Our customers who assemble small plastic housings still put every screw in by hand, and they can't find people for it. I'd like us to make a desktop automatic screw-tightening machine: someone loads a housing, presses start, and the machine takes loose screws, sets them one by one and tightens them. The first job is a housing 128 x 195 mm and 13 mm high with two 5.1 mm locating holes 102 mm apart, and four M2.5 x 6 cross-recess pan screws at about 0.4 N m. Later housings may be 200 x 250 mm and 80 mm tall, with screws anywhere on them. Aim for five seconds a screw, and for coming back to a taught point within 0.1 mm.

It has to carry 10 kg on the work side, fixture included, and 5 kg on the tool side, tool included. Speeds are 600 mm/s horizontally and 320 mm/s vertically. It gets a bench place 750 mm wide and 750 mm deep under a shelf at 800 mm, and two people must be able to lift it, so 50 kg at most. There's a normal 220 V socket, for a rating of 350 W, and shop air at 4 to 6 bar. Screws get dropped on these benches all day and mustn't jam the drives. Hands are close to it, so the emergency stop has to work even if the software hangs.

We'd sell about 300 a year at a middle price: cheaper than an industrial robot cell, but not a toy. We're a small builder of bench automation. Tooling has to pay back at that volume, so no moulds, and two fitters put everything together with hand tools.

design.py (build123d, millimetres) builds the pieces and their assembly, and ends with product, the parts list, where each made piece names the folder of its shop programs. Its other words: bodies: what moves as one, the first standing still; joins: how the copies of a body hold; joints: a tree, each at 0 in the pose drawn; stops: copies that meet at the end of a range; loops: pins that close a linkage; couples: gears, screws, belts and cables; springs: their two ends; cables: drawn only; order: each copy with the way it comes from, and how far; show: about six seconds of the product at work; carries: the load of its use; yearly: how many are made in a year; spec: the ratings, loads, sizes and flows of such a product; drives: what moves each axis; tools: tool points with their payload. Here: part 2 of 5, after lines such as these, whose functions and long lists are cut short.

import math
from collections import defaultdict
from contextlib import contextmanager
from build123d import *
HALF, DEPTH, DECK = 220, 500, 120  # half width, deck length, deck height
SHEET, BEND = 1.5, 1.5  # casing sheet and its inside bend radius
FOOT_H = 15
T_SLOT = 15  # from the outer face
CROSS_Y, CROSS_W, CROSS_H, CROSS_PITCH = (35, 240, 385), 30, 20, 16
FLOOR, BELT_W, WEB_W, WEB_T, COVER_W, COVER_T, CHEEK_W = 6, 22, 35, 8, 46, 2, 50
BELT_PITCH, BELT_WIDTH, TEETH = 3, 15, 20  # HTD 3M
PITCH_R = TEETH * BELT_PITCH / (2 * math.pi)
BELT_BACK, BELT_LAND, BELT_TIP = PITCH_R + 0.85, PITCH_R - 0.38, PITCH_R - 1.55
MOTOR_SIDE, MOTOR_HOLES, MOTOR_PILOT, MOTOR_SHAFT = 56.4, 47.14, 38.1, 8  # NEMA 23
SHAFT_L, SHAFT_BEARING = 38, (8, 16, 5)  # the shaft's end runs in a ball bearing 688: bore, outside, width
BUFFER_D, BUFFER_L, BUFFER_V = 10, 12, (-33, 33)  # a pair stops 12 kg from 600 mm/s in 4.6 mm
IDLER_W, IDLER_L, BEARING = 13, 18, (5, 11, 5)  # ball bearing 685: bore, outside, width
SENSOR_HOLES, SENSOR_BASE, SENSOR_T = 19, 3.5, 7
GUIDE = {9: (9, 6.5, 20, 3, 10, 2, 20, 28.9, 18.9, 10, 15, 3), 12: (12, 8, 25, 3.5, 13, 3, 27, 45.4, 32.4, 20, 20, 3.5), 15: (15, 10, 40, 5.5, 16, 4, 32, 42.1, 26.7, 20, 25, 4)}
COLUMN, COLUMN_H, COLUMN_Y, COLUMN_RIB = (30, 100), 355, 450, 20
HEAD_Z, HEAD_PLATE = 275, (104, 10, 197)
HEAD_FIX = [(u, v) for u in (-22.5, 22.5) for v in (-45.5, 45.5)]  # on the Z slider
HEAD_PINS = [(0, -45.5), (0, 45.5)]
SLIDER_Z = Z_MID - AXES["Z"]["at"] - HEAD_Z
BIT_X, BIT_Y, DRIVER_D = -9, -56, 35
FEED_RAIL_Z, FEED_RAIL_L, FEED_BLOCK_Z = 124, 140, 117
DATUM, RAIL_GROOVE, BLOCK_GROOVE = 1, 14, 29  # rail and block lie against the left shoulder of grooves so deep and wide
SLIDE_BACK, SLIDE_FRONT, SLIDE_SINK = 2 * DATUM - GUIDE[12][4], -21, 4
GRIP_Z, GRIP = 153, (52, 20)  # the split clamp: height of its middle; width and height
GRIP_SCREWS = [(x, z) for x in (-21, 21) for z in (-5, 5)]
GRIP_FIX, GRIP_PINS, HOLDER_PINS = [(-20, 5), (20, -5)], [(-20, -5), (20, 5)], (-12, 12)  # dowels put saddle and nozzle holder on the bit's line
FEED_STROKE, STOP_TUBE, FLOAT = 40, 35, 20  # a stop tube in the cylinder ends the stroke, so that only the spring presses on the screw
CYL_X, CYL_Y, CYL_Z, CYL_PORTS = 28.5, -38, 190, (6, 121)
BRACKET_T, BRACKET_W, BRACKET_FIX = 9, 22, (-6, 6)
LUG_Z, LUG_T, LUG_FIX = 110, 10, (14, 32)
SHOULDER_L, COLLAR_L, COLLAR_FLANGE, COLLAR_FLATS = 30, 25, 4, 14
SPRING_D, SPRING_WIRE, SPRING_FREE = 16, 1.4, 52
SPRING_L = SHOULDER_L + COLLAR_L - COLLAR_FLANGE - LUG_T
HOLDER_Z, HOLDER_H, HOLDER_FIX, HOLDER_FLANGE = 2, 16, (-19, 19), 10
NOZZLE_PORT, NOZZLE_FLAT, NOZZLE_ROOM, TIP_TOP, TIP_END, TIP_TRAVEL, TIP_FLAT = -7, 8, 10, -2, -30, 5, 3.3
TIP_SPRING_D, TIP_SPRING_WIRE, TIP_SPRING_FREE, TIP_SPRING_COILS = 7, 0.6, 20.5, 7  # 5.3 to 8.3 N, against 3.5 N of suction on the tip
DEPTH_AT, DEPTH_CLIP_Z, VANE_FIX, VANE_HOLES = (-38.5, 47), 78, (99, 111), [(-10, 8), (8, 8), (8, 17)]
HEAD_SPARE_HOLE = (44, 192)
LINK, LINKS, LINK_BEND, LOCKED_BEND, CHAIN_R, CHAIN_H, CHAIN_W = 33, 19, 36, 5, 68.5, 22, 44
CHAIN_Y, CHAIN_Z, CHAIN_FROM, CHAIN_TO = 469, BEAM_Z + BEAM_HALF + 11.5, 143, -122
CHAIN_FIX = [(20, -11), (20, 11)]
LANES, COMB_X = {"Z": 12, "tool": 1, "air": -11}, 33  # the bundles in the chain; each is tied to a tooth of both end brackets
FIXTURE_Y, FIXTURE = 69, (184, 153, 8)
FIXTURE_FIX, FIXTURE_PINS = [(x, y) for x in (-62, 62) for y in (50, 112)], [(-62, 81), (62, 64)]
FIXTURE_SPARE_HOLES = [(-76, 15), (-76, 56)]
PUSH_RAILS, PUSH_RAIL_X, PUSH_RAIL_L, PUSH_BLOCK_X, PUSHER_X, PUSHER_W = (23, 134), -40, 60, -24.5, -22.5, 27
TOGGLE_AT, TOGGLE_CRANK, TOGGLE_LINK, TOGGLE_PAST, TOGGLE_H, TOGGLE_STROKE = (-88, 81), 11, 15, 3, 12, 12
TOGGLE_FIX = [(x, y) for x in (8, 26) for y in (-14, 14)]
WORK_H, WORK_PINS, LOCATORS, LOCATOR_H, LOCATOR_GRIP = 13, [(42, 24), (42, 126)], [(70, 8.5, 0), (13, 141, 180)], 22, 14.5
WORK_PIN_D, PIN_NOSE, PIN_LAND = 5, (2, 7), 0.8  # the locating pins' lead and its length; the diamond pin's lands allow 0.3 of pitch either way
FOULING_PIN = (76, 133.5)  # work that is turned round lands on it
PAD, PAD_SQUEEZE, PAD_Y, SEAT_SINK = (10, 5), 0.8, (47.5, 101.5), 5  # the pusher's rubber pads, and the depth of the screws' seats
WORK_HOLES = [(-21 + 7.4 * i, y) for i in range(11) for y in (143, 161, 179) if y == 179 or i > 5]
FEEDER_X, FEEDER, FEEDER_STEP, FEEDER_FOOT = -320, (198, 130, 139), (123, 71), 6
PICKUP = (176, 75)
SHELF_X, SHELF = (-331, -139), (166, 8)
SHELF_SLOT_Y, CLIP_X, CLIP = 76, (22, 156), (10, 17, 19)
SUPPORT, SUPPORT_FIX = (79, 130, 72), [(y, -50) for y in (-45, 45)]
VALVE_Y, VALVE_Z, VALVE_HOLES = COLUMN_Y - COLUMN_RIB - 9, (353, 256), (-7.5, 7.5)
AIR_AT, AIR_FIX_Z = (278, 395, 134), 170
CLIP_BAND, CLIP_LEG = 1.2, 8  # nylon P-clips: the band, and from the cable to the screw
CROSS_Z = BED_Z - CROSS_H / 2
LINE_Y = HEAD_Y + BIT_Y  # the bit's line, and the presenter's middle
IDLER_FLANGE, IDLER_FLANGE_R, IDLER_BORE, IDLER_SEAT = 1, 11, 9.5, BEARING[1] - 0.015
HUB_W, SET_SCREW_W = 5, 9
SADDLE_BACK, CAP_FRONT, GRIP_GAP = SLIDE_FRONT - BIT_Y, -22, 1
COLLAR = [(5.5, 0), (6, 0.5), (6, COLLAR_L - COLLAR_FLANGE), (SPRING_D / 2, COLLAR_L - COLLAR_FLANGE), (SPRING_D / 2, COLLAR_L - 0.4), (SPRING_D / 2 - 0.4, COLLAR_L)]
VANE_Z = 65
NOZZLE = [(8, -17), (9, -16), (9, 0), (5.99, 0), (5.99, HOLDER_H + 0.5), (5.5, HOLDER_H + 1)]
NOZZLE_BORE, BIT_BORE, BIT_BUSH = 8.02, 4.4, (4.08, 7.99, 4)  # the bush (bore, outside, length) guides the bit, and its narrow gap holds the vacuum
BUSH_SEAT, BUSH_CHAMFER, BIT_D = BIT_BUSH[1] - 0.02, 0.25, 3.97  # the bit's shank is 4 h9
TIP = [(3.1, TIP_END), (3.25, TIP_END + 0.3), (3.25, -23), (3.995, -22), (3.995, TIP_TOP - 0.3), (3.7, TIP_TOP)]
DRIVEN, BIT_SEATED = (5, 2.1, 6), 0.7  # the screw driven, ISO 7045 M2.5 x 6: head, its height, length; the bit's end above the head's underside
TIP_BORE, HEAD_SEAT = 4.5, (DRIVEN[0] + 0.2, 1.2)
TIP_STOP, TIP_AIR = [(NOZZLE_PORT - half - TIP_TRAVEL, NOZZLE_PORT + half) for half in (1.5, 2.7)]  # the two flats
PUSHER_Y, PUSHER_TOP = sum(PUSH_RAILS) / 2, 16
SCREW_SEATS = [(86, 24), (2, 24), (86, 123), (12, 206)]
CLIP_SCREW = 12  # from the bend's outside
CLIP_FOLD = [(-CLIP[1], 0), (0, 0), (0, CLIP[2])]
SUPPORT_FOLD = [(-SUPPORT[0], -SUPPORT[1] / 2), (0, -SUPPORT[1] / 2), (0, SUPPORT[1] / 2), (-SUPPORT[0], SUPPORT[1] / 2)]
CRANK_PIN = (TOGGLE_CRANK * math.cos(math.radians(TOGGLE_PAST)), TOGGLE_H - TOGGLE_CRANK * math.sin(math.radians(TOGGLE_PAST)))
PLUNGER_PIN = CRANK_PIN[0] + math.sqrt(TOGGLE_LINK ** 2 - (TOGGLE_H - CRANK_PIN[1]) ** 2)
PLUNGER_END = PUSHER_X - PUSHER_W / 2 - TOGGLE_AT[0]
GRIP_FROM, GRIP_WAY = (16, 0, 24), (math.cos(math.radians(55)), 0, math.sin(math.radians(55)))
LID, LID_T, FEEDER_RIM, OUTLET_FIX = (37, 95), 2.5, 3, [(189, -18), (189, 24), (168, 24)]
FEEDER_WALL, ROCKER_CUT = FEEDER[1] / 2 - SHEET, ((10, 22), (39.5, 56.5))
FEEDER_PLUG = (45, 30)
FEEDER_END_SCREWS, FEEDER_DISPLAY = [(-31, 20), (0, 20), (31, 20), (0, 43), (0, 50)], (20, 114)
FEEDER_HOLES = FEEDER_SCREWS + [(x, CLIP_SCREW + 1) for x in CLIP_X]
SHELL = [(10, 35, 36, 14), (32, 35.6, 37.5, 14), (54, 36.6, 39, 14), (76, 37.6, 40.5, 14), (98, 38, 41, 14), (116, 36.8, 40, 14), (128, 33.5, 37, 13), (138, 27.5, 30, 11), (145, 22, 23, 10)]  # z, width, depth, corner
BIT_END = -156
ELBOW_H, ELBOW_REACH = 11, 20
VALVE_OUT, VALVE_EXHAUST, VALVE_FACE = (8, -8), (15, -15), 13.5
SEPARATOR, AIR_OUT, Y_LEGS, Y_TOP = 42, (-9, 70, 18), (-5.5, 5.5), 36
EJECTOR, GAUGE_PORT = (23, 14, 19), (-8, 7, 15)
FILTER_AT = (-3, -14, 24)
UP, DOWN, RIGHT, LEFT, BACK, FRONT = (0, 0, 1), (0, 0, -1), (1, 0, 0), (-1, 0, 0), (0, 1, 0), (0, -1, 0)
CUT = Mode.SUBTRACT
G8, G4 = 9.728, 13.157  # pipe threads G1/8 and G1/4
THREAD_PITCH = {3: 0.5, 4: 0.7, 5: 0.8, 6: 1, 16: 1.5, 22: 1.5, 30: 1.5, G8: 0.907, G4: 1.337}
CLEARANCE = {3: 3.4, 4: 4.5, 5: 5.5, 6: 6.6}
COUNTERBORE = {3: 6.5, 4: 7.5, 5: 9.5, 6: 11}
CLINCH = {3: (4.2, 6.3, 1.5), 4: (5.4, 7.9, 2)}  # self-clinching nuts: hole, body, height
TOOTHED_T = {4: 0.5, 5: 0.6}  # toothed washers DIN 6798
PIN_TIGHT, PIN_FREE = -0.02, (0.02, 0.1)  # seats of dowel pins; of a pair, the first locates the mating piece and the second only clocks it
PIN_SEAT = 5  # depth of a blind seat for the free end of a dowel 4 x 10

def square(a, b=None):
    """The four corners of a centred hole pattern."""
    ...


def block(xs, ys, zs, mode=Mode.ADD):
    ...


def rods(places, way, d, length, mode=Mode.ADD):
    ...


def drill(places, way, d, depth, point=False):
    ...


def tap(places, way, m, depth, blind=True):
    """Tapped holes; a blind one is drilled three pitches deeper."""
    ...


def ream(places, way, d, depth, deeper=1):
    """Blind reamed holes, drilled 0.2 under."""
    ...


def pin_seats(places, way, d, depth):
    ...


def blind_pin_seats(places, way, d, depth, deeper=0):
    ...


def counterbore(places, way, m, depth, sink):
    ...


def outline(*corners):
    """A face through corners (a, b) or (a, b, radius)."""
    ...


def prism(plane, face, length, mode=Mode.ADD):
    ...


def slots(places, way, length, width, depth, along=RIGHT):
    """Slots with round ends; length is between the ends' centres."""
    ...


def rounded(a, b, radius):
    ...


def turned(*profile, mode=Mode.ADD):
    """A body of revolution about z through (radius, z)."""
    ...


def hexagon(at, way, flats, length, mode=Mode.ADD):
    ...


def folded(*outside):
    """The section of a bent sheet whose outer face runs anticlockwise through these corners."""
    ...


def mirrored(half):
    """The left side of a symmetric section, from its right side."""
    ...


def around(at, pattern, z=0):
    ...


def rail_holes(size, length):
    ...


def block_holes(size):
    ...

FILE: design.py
# ---------------------------------------------------------------- head
def make_head_plate():
    width, t, height = HEAD_PLATE
    with BuildPart() as plate:
        prism(Plane((0, t, height / 2), x_dir=RIGHT, z_dir=FRONT), rounded(width, height, 1), t)
        counterbore([(v, 0, SLIDER_Z - u) for u, v in HEAD_FIX], BACK, 5, t, 4.5)
        blind_pin_seats([(v, t, SLIDER_Z - u) for u, v in HEAD_PINS], FRONT, 4, PIN_SEAT, deeper=1)
        groove = Plane((BIT_X + (RAIL_GROOVE - GUIDE[12][0]) / 2, 0, FEED_RAIL_Z + 3), x_dir=RIGHT, z_dir=BACK)
        prism(groove, rounded(RAIL_GROOVE, FEED_RAIL_L + 20, 6.5), DATUM, CUT)
        counterbore([(CYL_X + x, t, CYL_Z - BRACKET_T / 2) for x in BRACKET_FIX], FRONT, 4, t, 4.5)
        tap([(BIT_X, DATUM, FEED_RAIL_Z + z) for z in rail_holes(12, FEED_RAIL_L)] + [(DEPTH_AT[0] + s * SENSOR_HOLES / 2, 0, DEPTH_AT[1]) for s in (-1, 1)], BACK, 3, t, blind=False)
        tap([(BIT_X + x, 0, HOLDER_Z + HOLDER_H / 2) for x in HOLDER_FIX], BACK, 4, t, blind=False)
        drill([(BIT_X + x, 0, HOLDER_Z + HOLDER_H / 2) for x in HOLDER_PINS], BACK, 4 + PIN_FREE[0], t)
        drill([(HEAD_SPARE_HOLE[0], 0, HEAD_SPARE_HOLE[1])], BACK, 3.3, t)
        tap([(-width / 2, t / 2, DEPTH_CLIP_Z)], RIGHT, 4, 7)
    return plate.part


def make_driver_slide():
    """In the head's frame."""
    left, right, low, top = BIT_X - 25, BIT_X + 25, 93, GRIP_Z + 12
    with BuildPart() as slide:
        prism(Plane.XZ.offset(-SLIDE_BACK), outline((-47, low, 1), (right, low, 1), (right, LUG_Z - 1, 3.5), (38, LUG_Z - 1, 1), (38, LUG_Z + LUG_T + 1, 1), (right, LUG_Z + LUG_T + 1, 3.5),
                                                   (right, top, 1), (left, top, 1), (left, 120, 3.5), (-47, 120, 1)), SLIDE_BACK - SLIDE_FRONT)
        counterbore([(BIT_X + x, SLIDE_FRONT, FEED_BLOCK_Z + z) for z, x in block_holes(12)], BACK, 3, SLIDE_BACK - SLIDE_FRONT, SLIDE_SINK)
        shoulder = BIT_X - GUIDE[12][6] / 2
        block((shoulder, shoulder + BLOCK_GROOVE), (SLIDE_BACK - DATUM, SLIDE_BACK), (low, top), CUT)
        drill([(BIT_X + x, SLIDE_FRONT, GRIP_Z + z) for x, z in GRIP_PINS], BACK, 4 + PIN_FREE[0], SLIDE_BACK - SLIDE_FRONT)
        drill([(BIT_X + x, SLIDE_FRONT, GRIP_Z + z) for x, z in GRIP_FIX] + [(x, SLIDE_FRONT, LUG_Z + LUG_T / 2) for x in LUG_FIX], BACK, CLEARANCE[4], SLIDE_BACK - SLIDE_FRONT)
        tap([(DEPTH_AT[0] + 3, SLIDE_FRONT, z) for z in VANE_FIX], BACK, 3, SLIDE_BACK - SLIDE_FRONT, blind=False)
    return slide.part


def grip_half(y0, y1):
    """One half of the split clamp; origin on the screwdriver's axis."""
    block((-GRIP[0] / 2, GRIP[0] / 2), (y0, y1), (-GRIP[1] / 2, GRIP[1] / 2))
    drill([(0, 0, -GRIP[1] / 2)], UP, DRIVER_D, GRIP[1])


def make_driver_saddle():
    with BuildPart() as saddle:
        grip_half(GRIP_GAP, SADDLE_BACK)
        tap([(x, GRIP_GAP, z) for x, z in GRIP_SCREWS], BACK, 4, 10)
        tap([(x, SADDLE_BACK, z) for x, z in GRIP_FIX], FRONT, 4, 9)
        ream([(x, SADDLE_BACK, z) for x, z in GRIP_PINS], FRONT, 4 + PIN_TIGHT, 6)
    return saddle.part


def make_driver_cap():
    with BuildPart() as cap:
        grip_half(CAP_FRONT, -GRIP_GAP)
        counterbore([(x, CAP_FRONT, z) for x, z in GRIP_SCREWS], BACK, 4, -CAP_FRONT, 4.5)
    return cap.part


def make_spring_lug():
    """Origin on the cylinder's axis, on the lug's underside."""
    back = SLIDE_FRONT - CYL_Y
    with BuildPart() as lug:
        prism(Plane.XY, outline((-19.5, back), (-19.5, -10, 2), (9.5, -10, 2), (9.5, back)), LUG_T)
        drill([(0, 0, 0)], UP, 8.5, LUG_T)  # the rail guides the slide; the shoulder screw floats in this hole
        tap([(x - CYL_X, back, LUG_T / 2) for x in LUG_FIX], FRONT, 4, 8.5)
    return lug.part


def make_cylinder_bracket():
    """Origin on the cylinder's axis, on the bracket's top."""
    side = BRACKET_W / 2
    with BuildPart() as bracket:
        prism(Plane.XY, outline((-side, -CYL_Y), (-side, -12, 3), (side, -12, 3), (side, -CYL_Y)), -BRACKET_T)
        drill([(0, 0, 0)], DOWN, 16.25, BRACKET_T)  # ISO 6432 nose, M16 x 1.5
        tap([(x, -CYL_Y, -BRACKET_T / 2) for x in BRACKET_FIX], FRONT, 4, 11.5)
    return bracket.part


def make_spring_collar():
    with BuildPart() as collar:
        turned((0, 0), *COLLAR, (0, COLLAR_L))
        tap([(0, 0, 0)], UP, 6, COLLAR_L, blind=False)
        for side in (-1, 1):
            block((-8, 8), (side * COLLAR_FLATS / 2, side * 9), (0, COLLAR_L), CUT)
    return collar.part


def coil(outer, wire, length):
    with BuildPart() as spring:
        rods([(0, 0, 0)], UP, outer, length)
        drill([(0, 0, 0)], UP, outer - 2 * wire, length)
    return spring.part


def make_buffer_spring():
    return coil(SPRING_D, SPRING_WIRE, SPRING_L)


def make_tip_spring():
    return coil(TIP_SPRING_D, TIP_SPRING_WIRE, NOZZLE_ROOM - TIP_TOP)


def make_depth_vane():
    """Origin under the middle of its back face; the rib behind it enters the depth sensor."""
    with BuildPart() as vane:
        prism(Plane.XZ, outline((-13, 0, 1), (11, 0, 1), (11, 38, 1), (8, 38), (8, 54, 1), (-2, 54, 1), (-2, 38, 3), (-13, 38, 1)), 3)
        block((-1, 1), (0, 11), (12, 24))
        slots([(3, 0, sum(VANE_FIX) / 2 - VANE_Z)], FRONT, VANE_FIX[1] - VANE_FIX[0] + 6, CLEARANCE[3], 3, UP)
        drill([(x, 0, z) for x, z in VANE_HOLES], FRONT, 2.5, 3)
    return vane.part


def make_nozzle_holder():
    """Origin on the bit's axis, on the holder's underside."""
    back, neck = -BIT_Y, -BIT_Y - HOLDER_FLANGE
    half = [(25, back), (25, neck, 1), (10, neck, 3.5), (10, -10, 3)]
    with BuildPart() as holder:
        prism(Plane.XY, outline(*half, *mirrored(half)), HOLDER_H)
        drill([(0, 0, 0)], UP, 12.02, HOLDER_H)
        drill([(x, neck, HOLDER_H / 2) for x in HOLDER_FIX], BACK, CLEARANCE[4], HOLDER_FLANGE)
        ream([(x, back, HOLDER_H / 2) for x in HOLDER_PINS], FRONT, 4 + PIN_TIGHT, 6)
        for side in (-1, 1):
            tap([(side * 10, 0, HOLDER_H / 2)], (-side, 0, 0), 3, 6, blind=False)
    return holder.part


def make_nozzle_body():
    with BuildPart() as body:
        turned((0, NOZZLE[0][1]), *NOZZLE, (0, NOZZLE[-1][1]))
        drill([(0, 0, NOZZLE_ROOM)], DOWN, NOZZLE_BORE, 30)
        drill([(0, 0, 0)], UP, BIT_BORE, 30)
        drill([(0, 0, NOZZLE[-1][1])], DOWN, BUSH_SEAT, BIT_BUSH[2])  # the bush's seat
        block((-9, 9), (-10, -NOZZLE_FLAT), (NOZZLE[0][1], 0), CUT)
        tap([(0, -NOZZLE_FLAT, NOZZLE_PORT)], BACK, 5, 6, blind=False)
        tap([(0, 9, NOZZLE_PORT)], FRONT, 3, 6, blind=False)
    return body.part


def make_bit_bush():
    """Solid bronze, so that the vacuum draws neither air nor oil through it; it goes in either way up."""
    bore, outside, length = BIT_BUSH
    with BuildPart() as bush:
        turned((bore / 2, 0), (outside / 2, 0), (outside / 2, length), (bore / 2, length))
        chamfer(bush.edges().filter_by(GeomType.CIRCLE), BUSH_CHAMFER)  # lead-ins for the seat and the bit
    return bush.part


def make_nozzle_tip():
    """The screw's head seals on the step in its mouth; one flat rides on the stop screw, the other clears the elbow and lets the air across."""
    with BuildPart() as tip:
        turned((0, TIP_END), *TIP, (0, TIP_TOP))
        drill([(0, 0, TIP_END)], UP, TIP_BORE, 30)
        drill([(0, 0, TIP_END)], UP, *HEAD_SEAT)
        for side, span in ((-1, TIP_AIR), (1, TIP_STOP)):
            block((-4, 4), (side * TIP_FLAT, side * 5), span, CUT)
        drill([(0, -4, sum(TIP_AIR) / 2)], BACK, 2.5, 4)
    return tip.part


# ---------------------------------------------------------------- fixture and shelf
def make_fixture_plate():
    x, y, t = FIXTURE[0] / 2, FIXTURE[1], FIXTURE[2]
    with BuildPart() as plate:
        prism(Plane.XY, outline((-x, 0, 1), (22, 0), (22, 18, 3.5), (59, 18, 3.5), (59, 0), (x, 0, 1), (x, 141, 1), (68, 141, 3.5), (68, y, 1), (58, y, 3.5), (58, 208, 1), (-30, 208, 1), (-30, y, 3.5), (-x, y, 1)), -t)
        counterbore(around((0, 0), FIXTURE_FIX), DOWN, 4, t, 4.5)
        pin_seats(around((0, 0), FIXTURE_PINS), DOWN, 4, t)
        drill(around((0, 0), [*WORK_PINS, FOULING_PIN]), DOWN, WORK_PIN_D + PIN_TIGHT, t)
        drill(around((0, 0), FIXTURE_SPARE_HOLES), DOWN, CLEARANCE[4], t)
        tap([(PUSH_RAIL_X + u, v, 0) for v in PUSH_RAILS for u in rail_holes(9, PUSH_RAIL_L)], DOWN, 3, t, blind=False)
        tap(around(TOGGLE_AT, TOGGLE_FIX) + [(x, y, 0) for x, y, _ in LOCATORS], DOWN, 4, t, blind=False)
    return plate.part


def make_pusher():
    """Origin on the fixture plate, under its middle."""
    half, span = PUSHER_W / 2, (PUSH_RAILS[1] - PUSH_RAILS[0]) / 2
    with BuildPart() as pusher:
        prism(Plane.XY.offset(GUIDE[9][4]), rounded(PUSHER_W, 2 * span + 23, 1), PUSHER_TOP - GUIDE[9][4])
        block((-half, half), (11 - span, span - 11), (1, GUIDE[9][4]))
        counterbore([p for s in (-1, 1) for p in around((PUSH_BLOCK_X - PUSHER_X, s * span), block_holes(9), PUSHER_TOP)], DOWN, 3, 6, 2.5)
        drill([(-half, TOGGLE_AT[1] - PUSHER_Y, TOGGLE_H)], RIGHT, CLEARANCE[4], PUSHER_W)
    return pusher.part


def make_locator():
    """Origin under its screw; its bevel brings the workpiece within reach of the pins' noses."""
    with BuildPart() as guide:
        prism(Plane.YZ.offset(-7), outline((-8, 0), (8, 0), (8, LOCATOR_H - 5), (6, LOCATOR_H), (-8, LOCATOR_H)), 14)
        counterbore([(0, 0, LOCATOR_H)], DOWN, 4, LOCATOR_H, LOCATOR_H - LOCATOR_GRIP)
    return guide.part


def make_workpiece():
    """The customer's moulded housing, in the fixture's frame."""
    left = PUSHER_X + PUSHER_W / 2 + PAD[1] - PAD_SQUEEZE
    with BuildPart() as work:
        prism(Plane.XY, outline((left, 17, 1), (94, 17, 2), (94, 130, 2), (62, 130), (62, 212, 2), (-34, 212, 2), (-34, 147, 2), (left, 147)), WORK_H)
        for k in range(5):
            block((left + 2, 89), (33 + 18 * k, 44 + 18 * k), (4, WORK_H), CUT)
        block((-30, 58), (190, 200), (9, WORK_H), CUT)
        block((4.5, 21.5), (132, 150.5), (0, WORK_H), CUT)
        for x, y in WORK_HOLES:
            block((x - 2.6, x + 2.6), (y - 6, y + 6), (0, WORK_H), CUT)
        drill(around((0, 0), WORK_PINS), UP, WORK_PIN_D + 0.1, WORK_H)
        drill(around((0, 0), SCREW_SEATS), UP, 2.1, WORK_H)
        drill(around((0, 0), SCREW_SEATS, WORK_H), DOWN, 5.5, SEAT_SINK)
    return work.part


def make_shelf():
    """Origin on its top, under the middle of the presenter's left end."""
    left, right = (x - FEEDER_X for x in SHELF_X)
    with BuildPart() as shelf:
        prism(Plane(((left + right) / 2, 0, 0)), rounded(right - left, SHELF[0], 2), -SHELF[1])
        for x in (T_SLOT - HALF - FEEDER_X + 11, 54):
            places = [(x, s * SHELF_SLOT_Y, 0) for s in (-1, 1)]
            slots(places, DOWN, 26, CLEARANCE[5], SHELF[1])
            slots(places, DOWN, 26, COUNTERBORE[5], 4)
        tap([(x, s * (FEEDER[1] / 2 + CLIP_SCREW), 0) for x in CLIP_X for s in (-1, 1)], DOWN, 3, SHELF[1], blind=False)
    return shelf.part


def make_shelf_bracket():
    """Origin on the side member's upper outer edge."""
    with BuildPart() as bracket:
        prism(Plane.XY, folded(*SUPPORT_FOLD), -SUPPORT[2])
        drill([(0, y, z) for y, z in SUPPORT_FIX], LEFT, CLEARANCE[5], SHEET)
        slots([(0, CROSS_Y[1] - LINE_Y, CROSS_Z - DECK)], LEFT, CROSS_PITCH, 11, SHEET, BACK)  # clears the cross member's screws
    return bracket.part


def make_presenter_clip():
    """Origin on the outside of its bend; the foot points to -y."""
    with BuildPart() as clip:
        prism(Plane.YZ.offset(-CLIP[0] / 2), folded(*CLIP_FOLD), CLIP[0])
        drill([(0, -CLIP_SCREW, 0)], UP, CLEARANCE[3], SHEET)
        drill([(0, 0, CLIP_SCREW + 1)], FRONT, CLEARANCE[3], SHEET)
    return clip.part


# ---------------------------------------------------------------- bought: fasteners and guides
def make_screw(kind, m, length):
    """ISO 4762 cap screw, ISO 7380 button head, ISO 7045 pan head, ISO 10642 countersunk or ISO 4026 set screw."""
    tip, key = 0.6 * THREAD_PITCH[m], {3: 2.5, 4: 3, 5: 4, 6: 5}[m]
    shank = [(0, -length), (m / 2 - tip, -length), (m / 2, tip - length), (m / 2, 0)]
    with BuildPart() as screw:
        if kind == "ISO4762":
            r = {3: 5.5, 4: 7, 5: 8.5, 6: 10}[m] / 2
            turned(*shank, (r, 0), (r, 0.9 * m), (0.9 * r, m), (0, m))
            hexagon((0, 0, m), DOWN, key, 0.55 * m, CUT)
        elif kind == "ISO7380":
            turned(*shank, (0.95 * m, 0), (0.95 * m, 0.1 * m), (0.72 * m, 0.4 * m), (0.42 * m, 0.55 * m), (0, 0.55 * m))
            hexagon((0, 0, 0.55 * m), DOWN, {3: 2, 4: 2.5, 5: 3}[m], 0.35 * m, CUT)
        elif kind == "ISO7045":
            r, k = {3: (2.8, 2.4), 4: (4, 3.1)}[m]
            turned(*shank, (r, 0), (r, k, 0.55 * k), (0, k))
            block((-0.5 * m, 0.5 * m), (-0.12 * m, 0.12 * m), (0.4 * k, k), CUT)
            block((-0.12 * m, 0.12 * m), (-0.5 * m, 0.5 * m), (0.4 * k, k), CUT)
        elif kind == "ISO10642":
            turned(*shank[:3], (m / 2, -0.62 * m), (1.12 * m, 0), (0, 0))
            hexagon((0, 0, 0), DOWN, 2, 0.5 * m, CUT)
        else:
            turned(*shank, (0, 0))
            hexagon((0, 0, 0), DOWN, m / 2, 0.45 * length, CUT)
    return screw.part


def make_nut(m, flats, height):
    with BuildPart() as nut:
        hexagon((0, 0, 0), UP, flats, height)
        drill([(0, 0, 0)], UP, m, height)
    return nut.part


def make_clinch_nut(m):
    hole, body, height = CLINCH[m]
    with BuildPart() as nut:
        turned((m / 2, -0.9), (hole / 2, -0.9), (hole / 2, 0), (body / 2, 0), (body / 2, height), (m / 2, height))
    return nut.part


def make_lock_washer(m):
    with BuildPart() as washer:
        add(make_sleeve(2 * m, m + 0.3, TOOTHED_T[m]))
        with PolarLocations(m, 8):
            Box(2, 0.9, 2, mode=CUT)
    return washer.part


def make_cable_clip(d):
    """A P-clip, drawn shut; origin under its screw, and the cable runs along y."""
    middle = [(-CLIP_LEG - d / 2, -5, CLIP_BAND + d / 2)]
    with BuildPart() as clip:
        prism(Plane.XY, outline((middle[0][0], -5), (5, -5, 4), (5, 5, 4), (middle[0][0], 5)), 2 * CLIP_BAND)
        rods(middle, BACK, d + 2 * CLIP_BAND, 10)
        drill(middle, BACK, d, 10)
        drill([(0, 0, 0)], UP, 4.4, 2 * CLIP_BAND)
    return clip.part


def make_cable_bush():
    with BuildPart() as bush:
        turned((1.6, -1), (3.4, -1), (3.8, 0), (3.25, 0), (3.25, FLOOR), (4.5, FLOOR), (4.5, FLOOR + 1), (2.2, FLOOR + 1), (1.6, FLOOR - 1))
    return bush.part


def make_tie_mount():
    with BuildPart() as mount:
        prism(Plane.XY, rounded(19, 19, 2), 1.5)
        block((-5, 5), (-5, 5), (0, 5))
        block((-2.2, 2.2), (-5, 5), (1.5, 3.5), CUT)
    return mount.part


def make_sleeve(outside, bore, length):
    return coil(outside, (outside - bore) / 2, length)


def make_dowel(d, length):
    with BuildPart() as pin:
        turned((0, 0), (d / 2 - 0.2, 0), (d / 2, 0.6), (d / 2, length - 0.6), (d / 2 - 0.2, length), (0, length))
    return pin.part


def make_locating_pin(diamond):
    """Bullet-nosed; origin in the fixture plate's top. The diamond pin touches the work across x only."""
    r, foot, (lead, nose) = WORK_PIN_D / 2, -FIXTURE[2], PIN_NOSE
    with BuildPart() as pin:
        turned((0, foot), (r - 0.2, foot), (r, foot + 0.6), (r, WORK_H - nose, 10), (r - lead, WORK_H, 0.4), (0, WORK_H))
        for side in (-1, 1) if diamond else ():
            prism(Plane.XY, outline((-r, side * PIN_LAND / 2), (0, side * 1.8), (r, side * PIN_LAND / 2), (r, side * 3), (-r, side * 3)), WORK_H, CUT)
    return pin.part


def make_e_clip():
    with BuildPart() as clip:
        add(make_sleeve(9, 4, 0.7))
        prism(Plane.XY, outline((0, -1.6), (5, -2.2), (5, 2.2), (0, 1.6)), 0.7, CUT)
    return clip.part


def make_shoulder_screw():
    with BuildPart() as screw:
        turned((0, -SHOULDER_L - 11), (2.4, -SHOULDER_L - 11), (3, -SHOULDER_L - 10.4), (3, -SHOULDER_L), (3.99, -SHOULDER_L), (3.99, 0), (6.5, 0), (6.5, 5), (6, 5.5), (0, 5.5))
        hexagon((0, 0, 5.5), DOWN, 4, 3.3, CUT)
    return screw.part


def make_slot_nut():
    with BuildPart() as nut:
        block((-6.5, 6.5), (-7, 7), (-4.5, 0))
        block((-3.8, 3.8), (-7, 7), (0, 2))
        drill([(0, 0, 2)], DOWN, 5, 6.5)
    return nut.part


def make_buffer():
    with BuildPart() as buffer:
        turned((0, -6), (2, -6), (2, 0), (BUFFER_D / 2, 0), (BUFFER_D / 2, BUFFER_L, 1), (0, BUFFER_L))
    return buffer.part


def make_pusher_pad():
    with BuildPart() as pad:
        turned((0, 0), (PAD[0] / 2, 0), (0.42 * PAD[0], -PAD[1]), (0, -PAD[1]))
    return pad.part


def make_foot():
    with BuildPart() as foot:
        turned((2.75, 0), (15, 0), (13, -FOOT_H, 1.5), (6, -FOOT_H), (6, -7), (2.75, -7))
    return foot.part


def rail_section(size, play):
    w, h = GUIDE[size][0] / 2 + play, GUIDE[size][1]
    half = [(w, 0), (w, 0.45 * h), (0.84 * w, 0.58 * h), (0.84 * w, 0.68 * h), (w, 0.8 * h), (w, h + play)]
    return outline(*half, *mirrored(half))


def make_rail(size, length):
    height, grip = GUIDE[size][1], GUIDE[size][3]
    places = [(u, 0, height) for u in rail_holes(size, length)]
    with BuildPart() as rail:
        prism(Plane.YZ.offset(-length / 2), rail_section(size, 0), length)
        drill(places, DOWN, 3.5, height)
        drill(places, DOWN, 6, height - grip)
    return rail.part


def make_guide_block(size):
    top, gap, width, length, steel = GUIDE[size][4:9]
    with BuildPart() as guide:
        block((-steel / 2, steel / 2), (-width / 2, width / 2), (gap, top))
        block((-length / 2, length / 2), (0.4 - width / 2, width / 2 - 0.4), (gap, top - 0.5))  # end caps and seals
        prism(Plane.YZ.offset(-length / 2), rail_section(size, 0.04), length, CUT)
        drill(around((0, 0), block_holes(size), top), DOWN, 3, GUIDE[size][11])
    return guide.part


# ---------------------------------------------------------------- bought: drives, all
def motor_body(top, length):
    """A length of the motor behind its flange, with room for the screw heads."""
    s, c = MOTOR_SIDE / 2, 18.5
    quarter = [(s, c), (c, c, 4), (c, s)]
    corners = [(x * cos - y * sin, x * sin + y * cos, *radius) for cos, sin in ((1, 0), (0, 1), (-1, 0), (0, -1)) for x, y, *radius in quarter]
    prism(Plane.XY.offset(top), outline(*corners), -length)


def make_motor_flange():
    with BuildPart() as flange:
        prism(Plane.XY, rounded(MOTOR_SIDE, MOTOR_SIDE, 4), -5)
        rods([(0, 0, 0)], UP, MOTOR_PILOT, 1.6)
        drill(around((0, 0), square(MOTOR_HOLES)), DOWN, 5.2, 5)
        drill([(0, 0, 1.6)], DOWN, MOTOR_SHAFT + 0.1, 6.6)
    return flange.part


def make_motor_stator(length):
    with BuildPart() as stator:
        motor_body(-5, length - 5)
        drill([(0, 0, -5)], DOWN, MOTOR_SHAFT + 0.1, length - 5)
        drill([(0, 0, -12)], DOWN, 38.4, length - 22)
    return stator.part


def make_motor_rotor(length):
    with BuildPart() as rotor:
        turned((0, 1 - length), (4, 1 - length), (4, 10.1 - length), (19, 10.1 - length), (19, -12.1), (4, -12.1), (4, SHAFT_L - 0.5), (3.5, SHAFT_L), (0, SHAFT_L))
        block((-4, 4), (3.5, 5), (6, 21), CUT)
    return rotor.part


def make_motor_end(top, length):
    """The encoder's or the brake's case, with the outlet of its lead."""
    with BuildPart() as case:
        motor_body(top, length)
        block((-6, 6), (-MOTOR_SIDE / 2 - 3, -MOTOR_SIDE / 2), (top - length / 2 - 5, top - length / 2 + 5))
    return case.part


def belt_grooves(low, high):
    r = BELT_LAND
    with BuildSketch() as grooves:
        with PolarLocations(0, TEETH, start_angle=180 / TEETH):
            Polygon((r + 0.3, -1.05), (r + 0.3, 1.05), (r - 1.28, 0.55), (r - 1.28, -0.55), align=None)
    prism(Plane.XY.offset(low), grooves.sketch, high - low, CUT)


def make_idler():
    """A flanged 20-tooth pulley, bored for two bearings."""
    r, width = IDLER_SEAT / 2, BEARING[2]
    half = [(BELT_LAND, IDLER_FLANGE), (IDLER_FLANGE_R, IDLER_FLANGE), (IDLER_FLANGE_R, 0), (r + 0.3, 0), (r, 0.3), (r, width), (IDLER_BORE / 2, width)]
    with BuildPart() as idler:
        turned(*half, *[(radius, IDLER_L - z) for radius, z in half[::-1]])
        belt_grooves(IDLER_FLANGE, IDLER_L - IDLER_FLANGE)
    return idler.part


def make_pulley():
    low, high, r = BELT_W - 8.3, BELT_W + 8.3, BELT_LAND
    with BuildPart() as pulley:
        turned((0, HUB_W), (8, HUB_W), (8, low - 1.2), (11.5, low - 1.2), (11.5, low), (r, low), (r, high), (11.5, high), (11.5, high + 1.2), (0, high + 1.2))
        belt_grooves(low, high)
        drill([(0, 0, 0)], UP, MOTOR_SHAFT + 0.02, 40)
        for way in (RIGHT, BACK):
            drill([(0, 0, SET_SCREW_W)], way, 4, 9)
    return pulley.part


def make_belt(axis):
    """Round the pulley at the origin and the idler."""
    run, turn = axis["idler"] - axis["motor"], math.pi * PITCH_R

    def point(s, r):
        if s < run:
            return s, r
        if s < run + turn:
            return run + r * math.sin((s - run) / PITCH_R), r * math.cos((s - run) / PITCH_R)
        if s < 2 * run + turn:
            return 2 * run + turn - s, -r
        return -r * math.sin((s - 2 * run - turn) / PITCH_R), -r * math.cos((s - 2 * run - turn) / PITCH_R)

    tooth = ((-0.88, BELT_LAND + 0.02), (-0.5, BELT_TIP + 0.02), (0.5, BELT_TIP + 0.02), (0.88, BELT_LAND + 0.02))
    inside = [point((k + 0.5) * BELT_PITCH + s, r) for k in range(round(2 * run / BELT_PITCH) + TEETH) for s, r in tooth]
    with BuildSketch() as back:
        with Locations((run / 2, 0)):
            SlotCenterToCenter(run, 2 * BELT_BACK)
    with BuildPart() as belt:
        prism(Plane.XY.offset(BELT_W - BELT_WIDTH / 2), Face(back.face().outer_wire(), [Wire.make_polygon(inside)]), BELT_WIDTH)
    return belt.part


def make_slot_sensor():
    """The vane passes along x."""
    thick = (-SENSOR_T / 2, SENSOR_T / 2)
    with BuildPart() as sensor:
        block(thick, (-13, 13), (0, SENSOR_BASE))
        block(thick, (-6.5, 6.5), (0, 18))
        block(thick, (-2.5, 2.5), (9, 18), CUT)
        drill([(0, s * SENSOR_HOLES / 2, 0) for s in (-1, 1)], UP, 3.2, SENSOR_BASE)
    return sensor.part


def make_sensor_plug():
    with BuildPart() as plug:
        prism(Plane.XY.offset(0.5), outline((3.5, -6.5), (13, -6.5), (21, -2.5), (21, 2.5), (13, 6.5), (3.5, 6.5)), 8)
    return plug.part

# ---------------------------------------------------------------- bought: screwdriver and air
def make_driver_shell():
    """All the screwdriver's parts have their origin in the middle of the clamp."""
    with BuildPart() as shell:
        for z, width, depth, corner in SHELL:
            with BuildSketch(Plane.XY.offset(z)):
                RectangleRounded(width, depth, corner)
        loft()
        prism(Plane((0, -17.5, 72), x_dir=RIGHT, z_dir=FRONT), rounded(13, 66, 4), 5, CUT)  # the lever's recess
        rods([(-14, -9, 137)], RIGHT, 7, 28)  # the hanger's boss
        drill([(x, -20, 136) for x in (-3, 3)], BACK, 3, 7)  # the shell's screws
        for side in (-1, 1):
            slots([(side * 20, -6, z) for z in (113, 117, 121)], (-side, 0, 0), 8, 1.6, 4.5, BACK)  # the motor's vents
    return shell.part


def make_driver_lever():
    with BuildPart() as lever:
        prism(Plane.YZ.offset(-6), outline((-17.5, 40), (-17.5, 104), (-22, 104, 2), (-24, 62, 40), (-23, 40, 2)), 12)
        prism(Plane((0, -15, 72), x_dir=RIGHT, z_dir=FRONT), rounded(12, 64, 3.6), 12, Mode.INTERSECT)
    return lever.part


def make_driver_hanger():
    with BuildPart() as hanger:
        with BuildLine() as wire:
            FilletPolyline((-14, -9, 137), (-18.5, -9, 137), (-14, -24, 123), (14, -24, 123), (18.5, -9, 137), (14, -9, 137), radius=2)
        with BuildSketch(Plane(wire.line @ 0, z_dir=wire.line % 0)):
            Circle(0.8)
        sweep()
    return hanger.part


def make_driver_gland():
    with BuildPart() as gland:
        hexagon((0, 0, SHELL[-1][0]), UP, 18, 7)
    return gland.part


def make_driver_nose():
    """Holds the planetary gear and the clutch."""
    with BuildPart() as nose:
        turned((0, 10), (DRIVER_D / 2, 10), (DRIVER_D / 2, -38, 1.5), (13, -41), (5.05, -41), (5.05, -35), (9, -35), (9, -28), (0, -28))
    return nose.part


def make_driver_ring():
    """Sets the clutch's torque."""
    with BuildPart() as ring:
        turned((5.05, -41), (10.5, -41), (10.5, -54), (11.2, -54), (11.2, -68), (9, -71), (5.05, -71))
        with Locations((0, 0, -61)), PolarLocations(11.6, 16):
            Cylinder(0.9, 14, mode=CUT)
    return ring.part


def make_driver_spindle():
    with BuildPart() as spindle:
        turned((0, -28.1), (8.9, -28.1), (8.9, -34.9), (5, -34.9), (5, -71.3), (7, -71.3), (7, -79), (6, -80), (BIT_D / 2, -80), (BIT_D / 2, -60), (0, -60))
    return spindle.part


def make_bit():
    with BuildPart() as bit:
        turned((0, -60), (BIT_D / 2, -60), (BIT_D / 2, BIT_END + 3), (0.5, BIT_END), (0, BIT_END))
        for x, y in square(3):
            block((x - 1.1, x + 1.1), (y - 1.1, y + 1.1), (BIT_END, BIT_END + 5), CUT)  # cross point
    return bit.part


def make_cylinder_body():
    """Origin on the shoulder behind its nose; the rod points down and the ports face the front."""
    end = CYL_PORTS[1] + 6
    with BuildPart() as body:
        turned((3.1, -17), (7.2, -17), (8, -16.2), (8, 0), (10, 0), (10, 12), (8.65, 13), (8.65, end - 13), (10, end - 12), (10, end), (0, end), (0, end - 12), (8, end - 12), (8, 12 + STOP_TUBE), (3.1, 12 + STOP_TUBE))
        prism(Plane.YZ.offset(-6), outline((-8, end), (8, end), (8, end + 16, 7), (-8, end + 16, 7)), 12)
        drill([(-6, 0, end + 8)], RIGHT, 6, 12)
        drill([(0, -10, z) for z in CYL_PORTS], BACK, 5, 5)
    return body.part


def make_cylinder_rod():
    top = CYL_PORTS[1] - 6
    with BuildPart() as rod:
        turned((0, -38), (2.4, -38), (3, -37.4), (3, top - 28), (7.93, top - 28), (7.93, top), (0, top))
    return rod.part


def make_fitting(thread, tube, reach=0, knob=False):
    """A push-in fitting, seated on z = 0: straight, or with a reach an elbow that points along x, or a flow control."""
    body, stud = tube + 5, 4 if thread == 5 else 6.5
    with BuildPart() as fitting:
        rods([(0, 0, 0)], DOWN, thread, stud)
        hexagon((0, 0, 0), UP, max(8, round(thread + 2.5)), 4)
        rods([(0, 0, 4)], UP, body, 14 if reach else 10)
        if reach:
            rods([(0, 0, ELBOW_H)], RIGHT, body - 0.4, reach - 3)
            drill([(0, 0, ELBOW_H)], RIGHT, tube, reach)
        else:
            drill([(0, 0, 14)], DOWN, tube, 10)
        if knob:
            rods([(0, 0, 18)], UP, 4, 4)
            rods([(0, 0, 22)], UP, 7.5, 4)
        drill([(0, 0, -stud)], UP, 2.5, stud + (ELBOW_H if reach else 14))
        collar_sleeve(tube, reach, CUT)
    return fitting.part


def collar_sleeve(tube, reach, mode):
    """The release collar's sleeve and bead, inside the fitting's mouth."""
    mouth, way = (Vector(reach - 3, 0, ELBOW_H), LEFT) if reach else (Vector(0, 0, 14), DOWN)
    rods([mouth], way, tube + 1.6, 4, mode)
    rods([mouth + Vector(way) * 3], way, tube + 2.6, 1, mode)
    return mouth, way


def make_release_collar(tube, reach=0):
    with BuildPart() as collar:
        mouth, way = collar_sleeve(tube, reach, Mode.ADD)
        rods([mouth - Vector(way) * 3], way, tube + 6, 3)
        drill([mouth - Vector(way) * 3], way, tube, 7)
    return collar.part


def make_port_plug(height):
    """A blanking plug or, with a sintered cap, a flat silencer; G1/8."""
    with BuildPart() as plug:
        rods([(0, 0, 0)], DOWN, G8, 6)
        hexagon((0, 0, 0), UP, 11, 3)
        if height > 3:
            turned((0, 3), (5, 3), (4, height), (0, height))
    return plug.part


def make_valve_body():
    """Lies on x = 0 with its spool upright and its outlets to the front."""
    with BuildPart() as body:
        block((0, 18), (-VALVE_FACE, VALVE_FACE), (-21, 21))
        drill([(9, -VALVE_FACE, z) for z in VALVE_OUT], BACK, G8, 7)
        drill([(9, VALVE_FACE, z) for z in (0, *VALVE_EXHAUST)], FRONT, G8, 7)
        drill([(0, 9, z) for z in VALVE_HOLES], RIGHT, 3.3, 18)
    return body.part


def make_valve_coil():
    with BuildPart() as part:
        block((0.3, 17.7), (-13, 13), (-26, -21))
        block((0.3, 17.7), (-13, 13), (21, 40))
        drill([(9, -13, 32)], BACK, 5, 1.5)  # hand override
        block((0.5, 17.5), (-12, 12), (40, 65))
        block((1, 17), (12, 34), (42, 64))  # its plug
        rods([(9, 0, 65)], UP, 12, 5)
    return part.part


def make_air_unit_body():
    """Filter-regulator and mist separator on their bracket, as the ejector needs air without oil; origin on the regulator's axis at the ports' height."""
    wall = HALF + COLUMN[0] - AIR_AT[0]
    with BuildPart() as body:
        for y in (0, SEPARATOR):
            prism(Plane((0, y, -22)), rounded(40, 42, 9), 40)
        block((-20, 8), (-12, 78), (-10, 18))
        block((wall, -19), (-14, 82), (-12, 12))
        block((wall, wall + 2), (24, 82), (12, AIR_FIX_Z - AIR_AT[2] + 7))
        drill([(wall, COLUMN_Y + s * COLUMN_RIB - AIR_AT[1], AIR_FIX_Z - AIR_AT[2]) for s in (-1, 1)], RIGHT, 4.5, 2)
        turned((0, 18), (14, 18), (14, 55, 3), (0, 55))  # the setting knob
        with Locations((0, 0, 42)), PolarLocations(14.6, 12):
            Cylinder(1.4, 28, mode=CUT)
        rods([(0, SEPARATOR, 18)], UP, 12, 8)
        drill([(0, y, -22) for y in (0, SEPARATOR)], UP, 30, 8)
        drill([(0, -21, 0)], BACK, G4, 9)
        drill([(20, 0, 0)], LEFT, G8, 8)
        drill([AIR_OUT], DOWN, G8, 8)
    return body.part


def make_air_unit_ring():
    with BuildPart() as ring:
        turned((14, 18), (19, 18), (19, 26, 1.5), (14, 26))
    return ring.part


def make_air_unit_bowl():
    with BuildPart() as bowl:
        turned((12, -14), (15, -14), (15, -22), (14, -72, 9), (3, -72), (3, -77), (1.5, -77), (1.5, -82), (0, -82), (0, -69), (11.5, -69, 6.5))
    return bowl.part


def make_air_unit_element():
    """The sintered filter and its baffle, seen through the bowl."""
    with BuildPart() as element:
        turned((0, -14), (8, -14), (8, -36), (10.5, -38), (10.5, -42), (0, -42))
    return element.part


def make_gauge_case():
    with BuildPart() as case:
        rods([(0, 0, 0)], DOWN, G8, 7)
        hexagon((0, 0, 0), UP, 12, 5)
        turned((0, 5), (20, 5, 3), (20, 28), (18.5, 28), (18.5, 25), (0, 25))
    return case.part


def make_gauge_dial():
    with BuildPart() as dial:
        rods([(0, 0, 25)], UP, 37, 2)
    return dial.part


def make_y_fitting():
    with BuildPart() as fitting:
        rods([(0, 0, 0)], DOWN, G8, 6.5)
        hexagon((0, 0, 0), UP, 12, 6)
        rods([(0, 0, 6)], UP, 12, 12)
        rods([(x, 0, 16) for x in Y_LEGS], UP, 12, Y_TOP - 16)
        drill([(x, 0, Y_TOP) for x in Y_LEGS], DOWN, 6, 16)
    return fitting.part


def make_ejector():
    """Origin under its middle. Air enters by the nozzle at +x; the vacuum port faces the front."""
    x, y, z = EJECTOR[0] / 2, EJECTOR[1] / 2, EJECTOR[2]
    with BuildPart() as ejector:
        block((-x, x), (-y, y), (0, z))
        hexagon((x, 0, z / 2), RIGHT, 14, 24)
        rods([(-x, 0, z / 2)], LEFT, 10, 16)  # silencer
        drill([(x + 24, 0, z / 2)], LEFT, 5, 5)
        drill([(0, -y, z / 2)], BACK, 5, 5)
        drill([GAUGE_PORT], FRONT, 4, 4.5)  # push-in port for the vacuum switch
        drill([(s * 6, 0, 0) for s in (-1, 1)], UP, 3.3, z)
    return ejector.part


def make_vacuum_filter():
    """In-line filter in its holder; origin between the holder's screws."""
    x, y, z = FILTER_AT
    with BuildPart() as part:
        block((-12, 10), (y - 4, 4), (0, 3))
        for a in (-12, 7):
            block((a, a + 3), (y - 4, y + 4), (0, z))
        rods([(x - 21, y, z)], RIGHT, 15, 42)
        rods([(x - 27, y, z)], RIGHT, 11, 54)
        drill([(x - 27, y, z), (x + 15, y, z)], RIGHT, 6, 12)
        drill([(s * 4, 0, 0) for s in (-1, 1)], UP, 3.3, 3)
    return part.part


def make_vacuum_switch():
    with BuildPart() as switch:
        block((-14, 14), (-6, 6), (0, 3))
        block((-6.5, 6.5), (-16, 16), (0, 14))
        drill([(0, -16, 8)], BACK, 4, 10)
        drill([(s * 10, 0, 0) for s in (-1, 1)], UP, 3.3, 3)
    return switch.part


# ---------------------------------------------------------------- bought: drag chain
def chain_half(outer, bend=LINK_BEND):
    """Half a link about the pivot at the origin: outer plates with eyes reach to +x, inner plates with pins to -x."""
    r, side, way = CHAIN_H / 2, CHAIN_W / 2, 1 if outer else -1
    with BuildPart() as half:
        for y, pivots in ((side - 1.95, outer), (side - 4, not outer)):
            for s in (-1, 1):
                ys = (s * y, s * (y + 1.95))
                block((0, way * LINK / 2), ys, (-r, r))
                if pivots:
                    rods([(0, min(ys), 0)], BACK, CHAIN_H, 1.95)
                else:  # room for the neighbour's plate, with the stops of the bend
                    drill([(0, min(ys), 0)], BACK, CHAIN_H + 0.5, 1.95)
                    prism(Plane.XZ.offset(-max(ys)), outline((0, -12), (way * 2.5, -12), (0.1 * way, 0), (way * (0.1 + 12 * math.tan(math.radians(bend))), 12), (0, 12)), 1.95, CUT)
        for s in (-1, 1):
            block((way * 12, way * LINK / 2), (s * (side - 4), s * side), (-r, r))
        if outer:
            drill([(0, -side, 0)], BACK, 6.2, CHAIN_W)
        else:
            rods([(0, side - 3, 0), (0, -side, 0)], BACK, 6, 3)
            drill([(0, side - 2, 0), (0, -side, 0)], BACK, 3, 2)
    return half.part


def make_chain_link():
    with BuildPart() as link:
        add(chain_half(False))
        add(Pos(-LINK, 0, 0) * chain_half(True))
        for s in (-1, 1):
            block((-21, -12), (-CHAIN_W / 2, CHAIN_W / 2), (s * 9, s * CHAIN_H / 2))
    return link.part


def chain_end(fixed):
    """An end bracket: the fixed one stands on the beam and locks the first link; the other lies upside down, as the upper run does."""
    way, side = 1 if fixed else -1, CHAIN_W / 2
    with BuildPart() as end:
        add(chain_half(fixed, LOCKED_BEND if fixed else LINK_BEND))
        for y in (-side, side - 4):
            prism(Plane.XZ.offset(-y - 4), outline((way * 16, -11 * way), (way * 38, -11 * way), (way * 38, -8 * way), (way * 16, 11 * way)), 4)
        block((way * 14, way * 28), (-side, side), (-way * 11.5, -way * 8.5))
        for y in LANES.values():  # the comb: a tie passes under each tooth
            block((way * 25, way * 38), (y - 2.5, y + 2.5), (-way * 9, -way * 6))
            block((way * 36, way * 38), (y - 4, y + 4), (-way * 9, -way * 6))
        drill([(way * x, y, -12) for x, y in CHAIN_FIX], UP, 4.5, 24)
    return end.part


def make_chain_fixed_end():
    return chain_end(True)


def make_chain_moving_end():
    return chain_end(False)


def chain_pivots(moved):
    """(x, z) of every pivot when the X carriage has moved so far."""
    def lay(bend):
        def at(s):
            run = CHAIN_FROM - bend
            angle = min(max(s - run, 0) / CHAIN_R, math.pi)
            return CHAIN_FROM - min(s, run) - CHAIN_R * math.sin(angle) + max(s - run - math.pi * CHAIN_R, 0), CHAIN_Z + CHAIN_R * (1 - math.cos(angle))
        pivots, s = [at(0)], 0
        for _ in range(LINKS):
            for _ in range(6):
                s += LINK - math.dist(at(s), pivots[-1])
            pivots.append(at(s))
        return pivots
    bend = -200
    for _ in range(12):
        bend += (CHAIN_TO + moved - lay(bend)[-1][0]) / 2
    return lay(bend)


def chain_headings(moved):
    pivots = chain_pivots(moved)
    return [abs(math.degrees(math.atan2(b[1] - a[1], a[0] - b[0]))) for a, b in zip(pivots, pivots[1:])]


def chain_bends(moved):
    headings = chain_headings(moved)
    return [b - a for a, b in zip([0] + headings, headings)]


# ---------------------------------------------------------------- bought: toggle clamp, origin under the lever's pivot
def make_toggle_base():
    boss = PLUNGER_END - TOGGLE_STROKE
    with BuildPart() as base:
        prism(Plane((18, 0, 0)), rounded(44, 37, 3), 2)
        for y in (-7, 5.1):
            prism(Plane.XZ.offset(-y - 1.9), outline((-4, 2), (7, 2), (4, TOGGLE_H + 4, 3), (-4, TOGGLE_H + 4, 3)), 1.9)
        rods([(0, -7, TOGGLE_H)], BACK, 3, 14)
        block((8, 12), (-5, 5), (2, TOGGLE_H - 4.5))  # the lever stops on it, past dead centre
        prism(Plane.YZ.offset(boss - 9), outline((-6, 2), (6, 2), (6, TOGGLE_H + 6, 5), (-6, TOGGLE_H + 6, 5)), 9)
        drill([(boss - 9, 0, TOGGLE_H)], RIGHT, 6.1, 9)
        drill(around((0, 0), TOGGLE_FIX), UP, 4.5, 2)
    return base.part


def make_toggle_lever():
    with BuildPart() as lever:
        for y in (-5, 3.1):
            prism(Plane.XZ.offset(-y - 1.9), outline((-3.5, TOGGLE_H - 3.5, 2), (8, TOGGLE_H - 4.5), (14.5, TOGGLE_H - 4.5, 2), (14.5, 18), (18.5, 22.3), (13.5, 25.7), (8, 17), (-3.5, TOGGLE_H + 3.5, 2)), 1.9)
        prism(Plane(GRIP_FROM, x_dir=BACK, z_dir=GRIP_WAY), rounded(10, 6, 0.5), -3)
        drill([(0, -5, TOGGLE_H)], BACK, 3.1, 10)
        rods([(CRANK_PIN[0], -5, CRANK_PIN[1])], BACK, 3, 10)
    return lever.part


def make_toggle_grip():
    with BuildPart() as grip:
        start = Plane(GRIP_FROM, x_dir=BACK, z_dir=GRIP_WAY)
        loft([start.offset(at) * rounded(11, height, height / 2 - 0.5) for at, height in ((0.05, 9), (5, 10), (13, 6), (28, 4.5))])
    return grip.part


def make_toggle_link():
    with BuildPart() as link:
        with BuildSketch(Plane.XZ.offset(-3)):
            SlotCenterPoint(((CRANK_PIN[0] + PLUNGER_PIN) / 2, (CRANK_PIN[1] + TOGGLE_H) / 2), CRANK_PIN, 6)
            with Locations(CRANK_PIN, (PLUNGER_PIN, TOGGLE_H)):
                Circle(1.55, mode=CUT)
        extrude(amount=6)
        block((CRANK_PIN[0] + 4, 40), (-1.6, 1.6), (0, 30), CUT)
    return link.part


def make_toggle_plunger():
    with BuildPart() as plunger:
        rods([(PLUNGER_PIN + 5, 0, TOGGLE_H)], RIGHT, 6, PLUNGER_END - PLUNGER_PIN - 5)
        drill([(PLUNGER_END, 0, TOGGLE_H)], LEFT, 4, 10)
        prism(Plane((PLUNGER_PIN + 1.5, 1.5, TOGGLE_H), x_dir=RIGHT, z_dir=FRONT), rounded(8.4, 5, 2), 3)
        rods([(PLUNGER_PIN, -3, TOGGLE_H)], BACK, 3, 6)
    return plunger.part


# ---------------------------------------------------------------- bought: screw presenter, origin on the shelf under its left end
def feeder_outline(wall=0):
    (length, _, height), (step, deck) = FEEDER, FEEDER_STEP
    small, large = max(3 - wall, 1), max(8 - wall, 1)
    return outline((wall, FEEDER_FOOT + wall), (length - wall, FEEDER_FOOT + wall), (length - wall, deck - wall, small), (step - wall, deck - wall), (step - wall, height - wall, large), (wall, height - wall, large))


def make_feeder_case():
    """With the hopper, the brush over the rail, the gear motor, the rail's solenoid and the disc's motor."""
    floor, half, inner = FEEDER_FOOT + SHEET, [(58, 128), (58, 92), (14, 56), (14, FEEDER_FOOT + SHEET)], [(57, 128), (57, 92.5), (13, 56.5), (13, 52)]
    with BuildPart() as case:
        prism(Plane.XZ.offset(-FEEDER_WALL), feeder_outline(), 2 * FEEDER_WALL)
        prism(Plane.XZ.offset(FEEDER_RIM - FEEDER_WALL), feeder_outline(SHEET), 2 * (FEEDER_WALL - FEEDER_RIM), CUT)
        prism(Plane.XZ.offset(-FEEDER_WALL), feeder_outline(11), 2 * FEEDER_WALL, CUT)
        block(LID, (-FEEDER_WALL, FEEDER_WALL), (FEEDER[2] - LID_T, FEEDER[2]), CUT)
        block(*ROCKER_CUT, (FEEDER[2] - SHEET, FEEDER[2]), CUT)
        block((FEEDER_STEP[0] - 3, FEEDER_STEP[0]), (-8, 8), (FEEDER_STEP[1], FEEDER_STEP[1] + 18), CUT)  # the rail comes out here
        rods(around((FEEDER[0] / 2, 0), square(160, 100)), UP, 14, FEEDER_FOOT)
        for s in (-1, 1):
            drill([(x, s * FEEDER_WALL, z) for x, z in FEEDER_HOLES], (0, -s, 0), 3, FEEDER_RIM)
        prism(Plane.YZ.offset(LID[0] - 2), outline(*half, *mirrored(half)), LID[1] - LID[0] + 4)
        prism(Plane.YZ.offset(LID[0] - 1), outline(*inner, *mirrored(inner)), LID[1] - LID[0] + 2, CUT)
        block((LID[0] - 2, LID[1] + 2), (-4, 4), (FEEDER_STEP[1], FEEDER_STEP[1] + 12), CUT)
        rods([(LID[0] - 1, 0, 112)], RIGHT, 5, LID[1] - LID[0] + 2)
        block((48, 90), (-1, 1), (80, 111))
        block((4, LID[0] - 2), (-22, 22), (floor, 45))
        rods([(19, 22, 27)], BACK, 28, 32)
        block((100, 118), (-14, 14), (floor, FEEDER_STEP[1]))
        rods([(PICKUP[0] - 8, 0, FEEDER_STEP[1] - SHEET)], DOWN, 35, 28)
        block((-12, 0), (FEEDER_PLUG[0] - 6, FEEDER_PLUG[0] + 12), (FEEDER_PLUG[1] - 6, FEEDER_PLUG[1] + 6))  # angled plug of its lead
        rods(around((0, 0), OUTLET_FIX, FEEDER_STEP[1]), DOWN, 6, 4)
        drill(around((0, 0), OUTLET_FIX, FEEDER_STEP[1]), DOWN, 3, 4)
        rods([(FEEDER[0], y, z) for y, z in FEEDER_END_SCREWS], LEFT, 6, 5)
        drill([(FEEDER[0], y, z) for y, z in FEEDER_END_SCREWS], LEFT, 3, 5)
    return case.part


def make_feeder_side():
    with BuildPart() as side:
        prism(Plane.XZ, feeder_outline(), SHEET)
        drill([(x, 0, z) for x, z in FEEDER_HOLES], FRONT, CLEARANCE[3], SHEET)
        with BuildSketch(Plane.XZ):  # vents
            with Locations((49.5, 60.5)), GridLocations(43, 49, 2, 2), GridLocations(11, 12, 3, 3):
                RectangleRounded(6, 5, 0.5)
        extrude(amount=SHEET, mode=CUT)
        slots([(190, 0, 61)], FRONT, 5, 4, SHEET, UP)
        block((56, 80), (-SHEET, 0), (FEEDER[2] - 10, FEEDER[2]), CUT)  # finger notch under the lid
    return side.part


def make_feeder_lid():
    with BuildPart() as lid:
        block(LID, (-FEEDER_WALL, FEEDER_WALL), (FEEDER[2] - LID_T, FEEDER[2]))
        block((56.5, 79.5), (-FEEDER[1] / 2 - 1, -FEEDER_WALL), (FEEDER[2] - LID_T, FEEDER[2]))
        drill([(68, -37, FEEDER[2])], DOWN, 16, 1)  # finger recess
    return lid.part


def make_feeder_display():
    """The counter's window and keys, on the face over the outlet."""
    with BuildPart() as display:
        prism(Plane.XY, rounded(39, 33, 2), 0.8)
        prism(Plane((0, 4.5, 0.4)), rounded(24, 15, 0.5), 0.4, CUT)
        rods([(x, -10, 0) for x in (-11, 0, 11)], UP, 6, 1.2)
    return display.part


def make_feeder_switch():
    with BuildPart() as switch:
        block((9, 23), (38, 58), (FEEDER[2], FEEDER[2] + 1.5))
        block(*ROCKER_CUT, (FEEDER[2] - 12, FEEDER[2]))
        block(ROCKER_CUT[0], (ROCKER_CUT[1][0] - 0.6, ROCKER_CUT[1][1] + 0.6), (FEEDER[2] - 4, FEEDER[2] - SHEET))  # its catches
        prism(Plane.YZ.offset(11), outline((40, FEEDER[2] + 1), (56, FEEDER[2] + 1), (56, FEEDER[2] + 5), (40, FEEDER[2] + 2)), 10)
    return switch.part


def make_feeder_outlet():
    """Rail, hold-down plate and separating disc, with one screw waiting."""
    (step, deck), (x, z) = FEEDER_STEP, PICKUP
    with BuildPart() as outlet:
        block((LID[0] + 2, x - 15), (-3, 3), (deck, z))
        block((LID[0] + 2, x - 15), (-1.35, 1.35), (deck + 0.5, z), CUT)
        block((step + 1, FEEDER[0] - 4), (-24, 30), (deck, deck + 1.5))
        rods([(x - 8, 0, deck)], UP, 22, z - deck - DRIVEN[1])
        rods([(x, 0, deck)], UP, DRIVEN[0], z - deck - 1)
        with Locations((x, 0, z - 0.5)):
            Cone(DRIVEN[0] / 2, 1.6, 1)
        prism(Plane.XZ.offset(-16), outline((step + 3, deck), (step + 36, deck), (step + 36, deck + 16), (step + 22, deck + 24), (step + 3, deck + 24)), 10)
        block((step + 3, step + 38), (-4, 8), (z + 2.5, z + 4))
        rods([(step + 9, 11, deck + 24), (step + 19, 11, deck + 24)], UP, 5.5, 3)
        drill(around((0, 0), OUTLET_FIX, deck), UP, CLEARANCE[3], 1.5)
    return outlet.part


def make_feeder_sensor():
    with BuildPart() as sensor:
        block((FEEDER_STEP[0] + 6, FEEDER_STEP[0] + 38), (-38, -25), (FEEDER_STEP[1], FEEDER_STEP[1] + 9))
        rods([(FEEDER_STEP[0] + x, -28, FEEDER_STEP[1] + 9) for x in (14, 30)], UP, 4.5, 1.5)  # its screws' heads
    return sensor.part


def make_feeder_trimmer():
    with BuildPart() as trimmer:
        block((PICKUP[0] + 5, PICKUP[0] + 15), (-38, -28), (FEEDER_STEP[1], FEEDER_STEP[1] + 7))
    return trimmer.part


# ---------------------------------------------------------------- bought: controls, on the panel's front at z = 0
def make_button_body(bezel):
    with BuildPart() as body:
        turned((0, -14), (11, -14), (11, 0), (14.5, 0), (14.5, 11, 2), (bezel, 11), (bezel, 0.8), (0, 0.8))
    return body.part


def make_button_nut():
    with BuildPart() as nut:
        rods([(0, 0, -SHEET)], DOWN, 29, 6)
        with Locations((0, 0, -SHEET - 3)), PolarLocations(14.5, 12):
            Cylinder(1.3, 6, mode=CUT)
        drill([(0, 0, 0)], DOWN, 22, 10)
    return nut.part
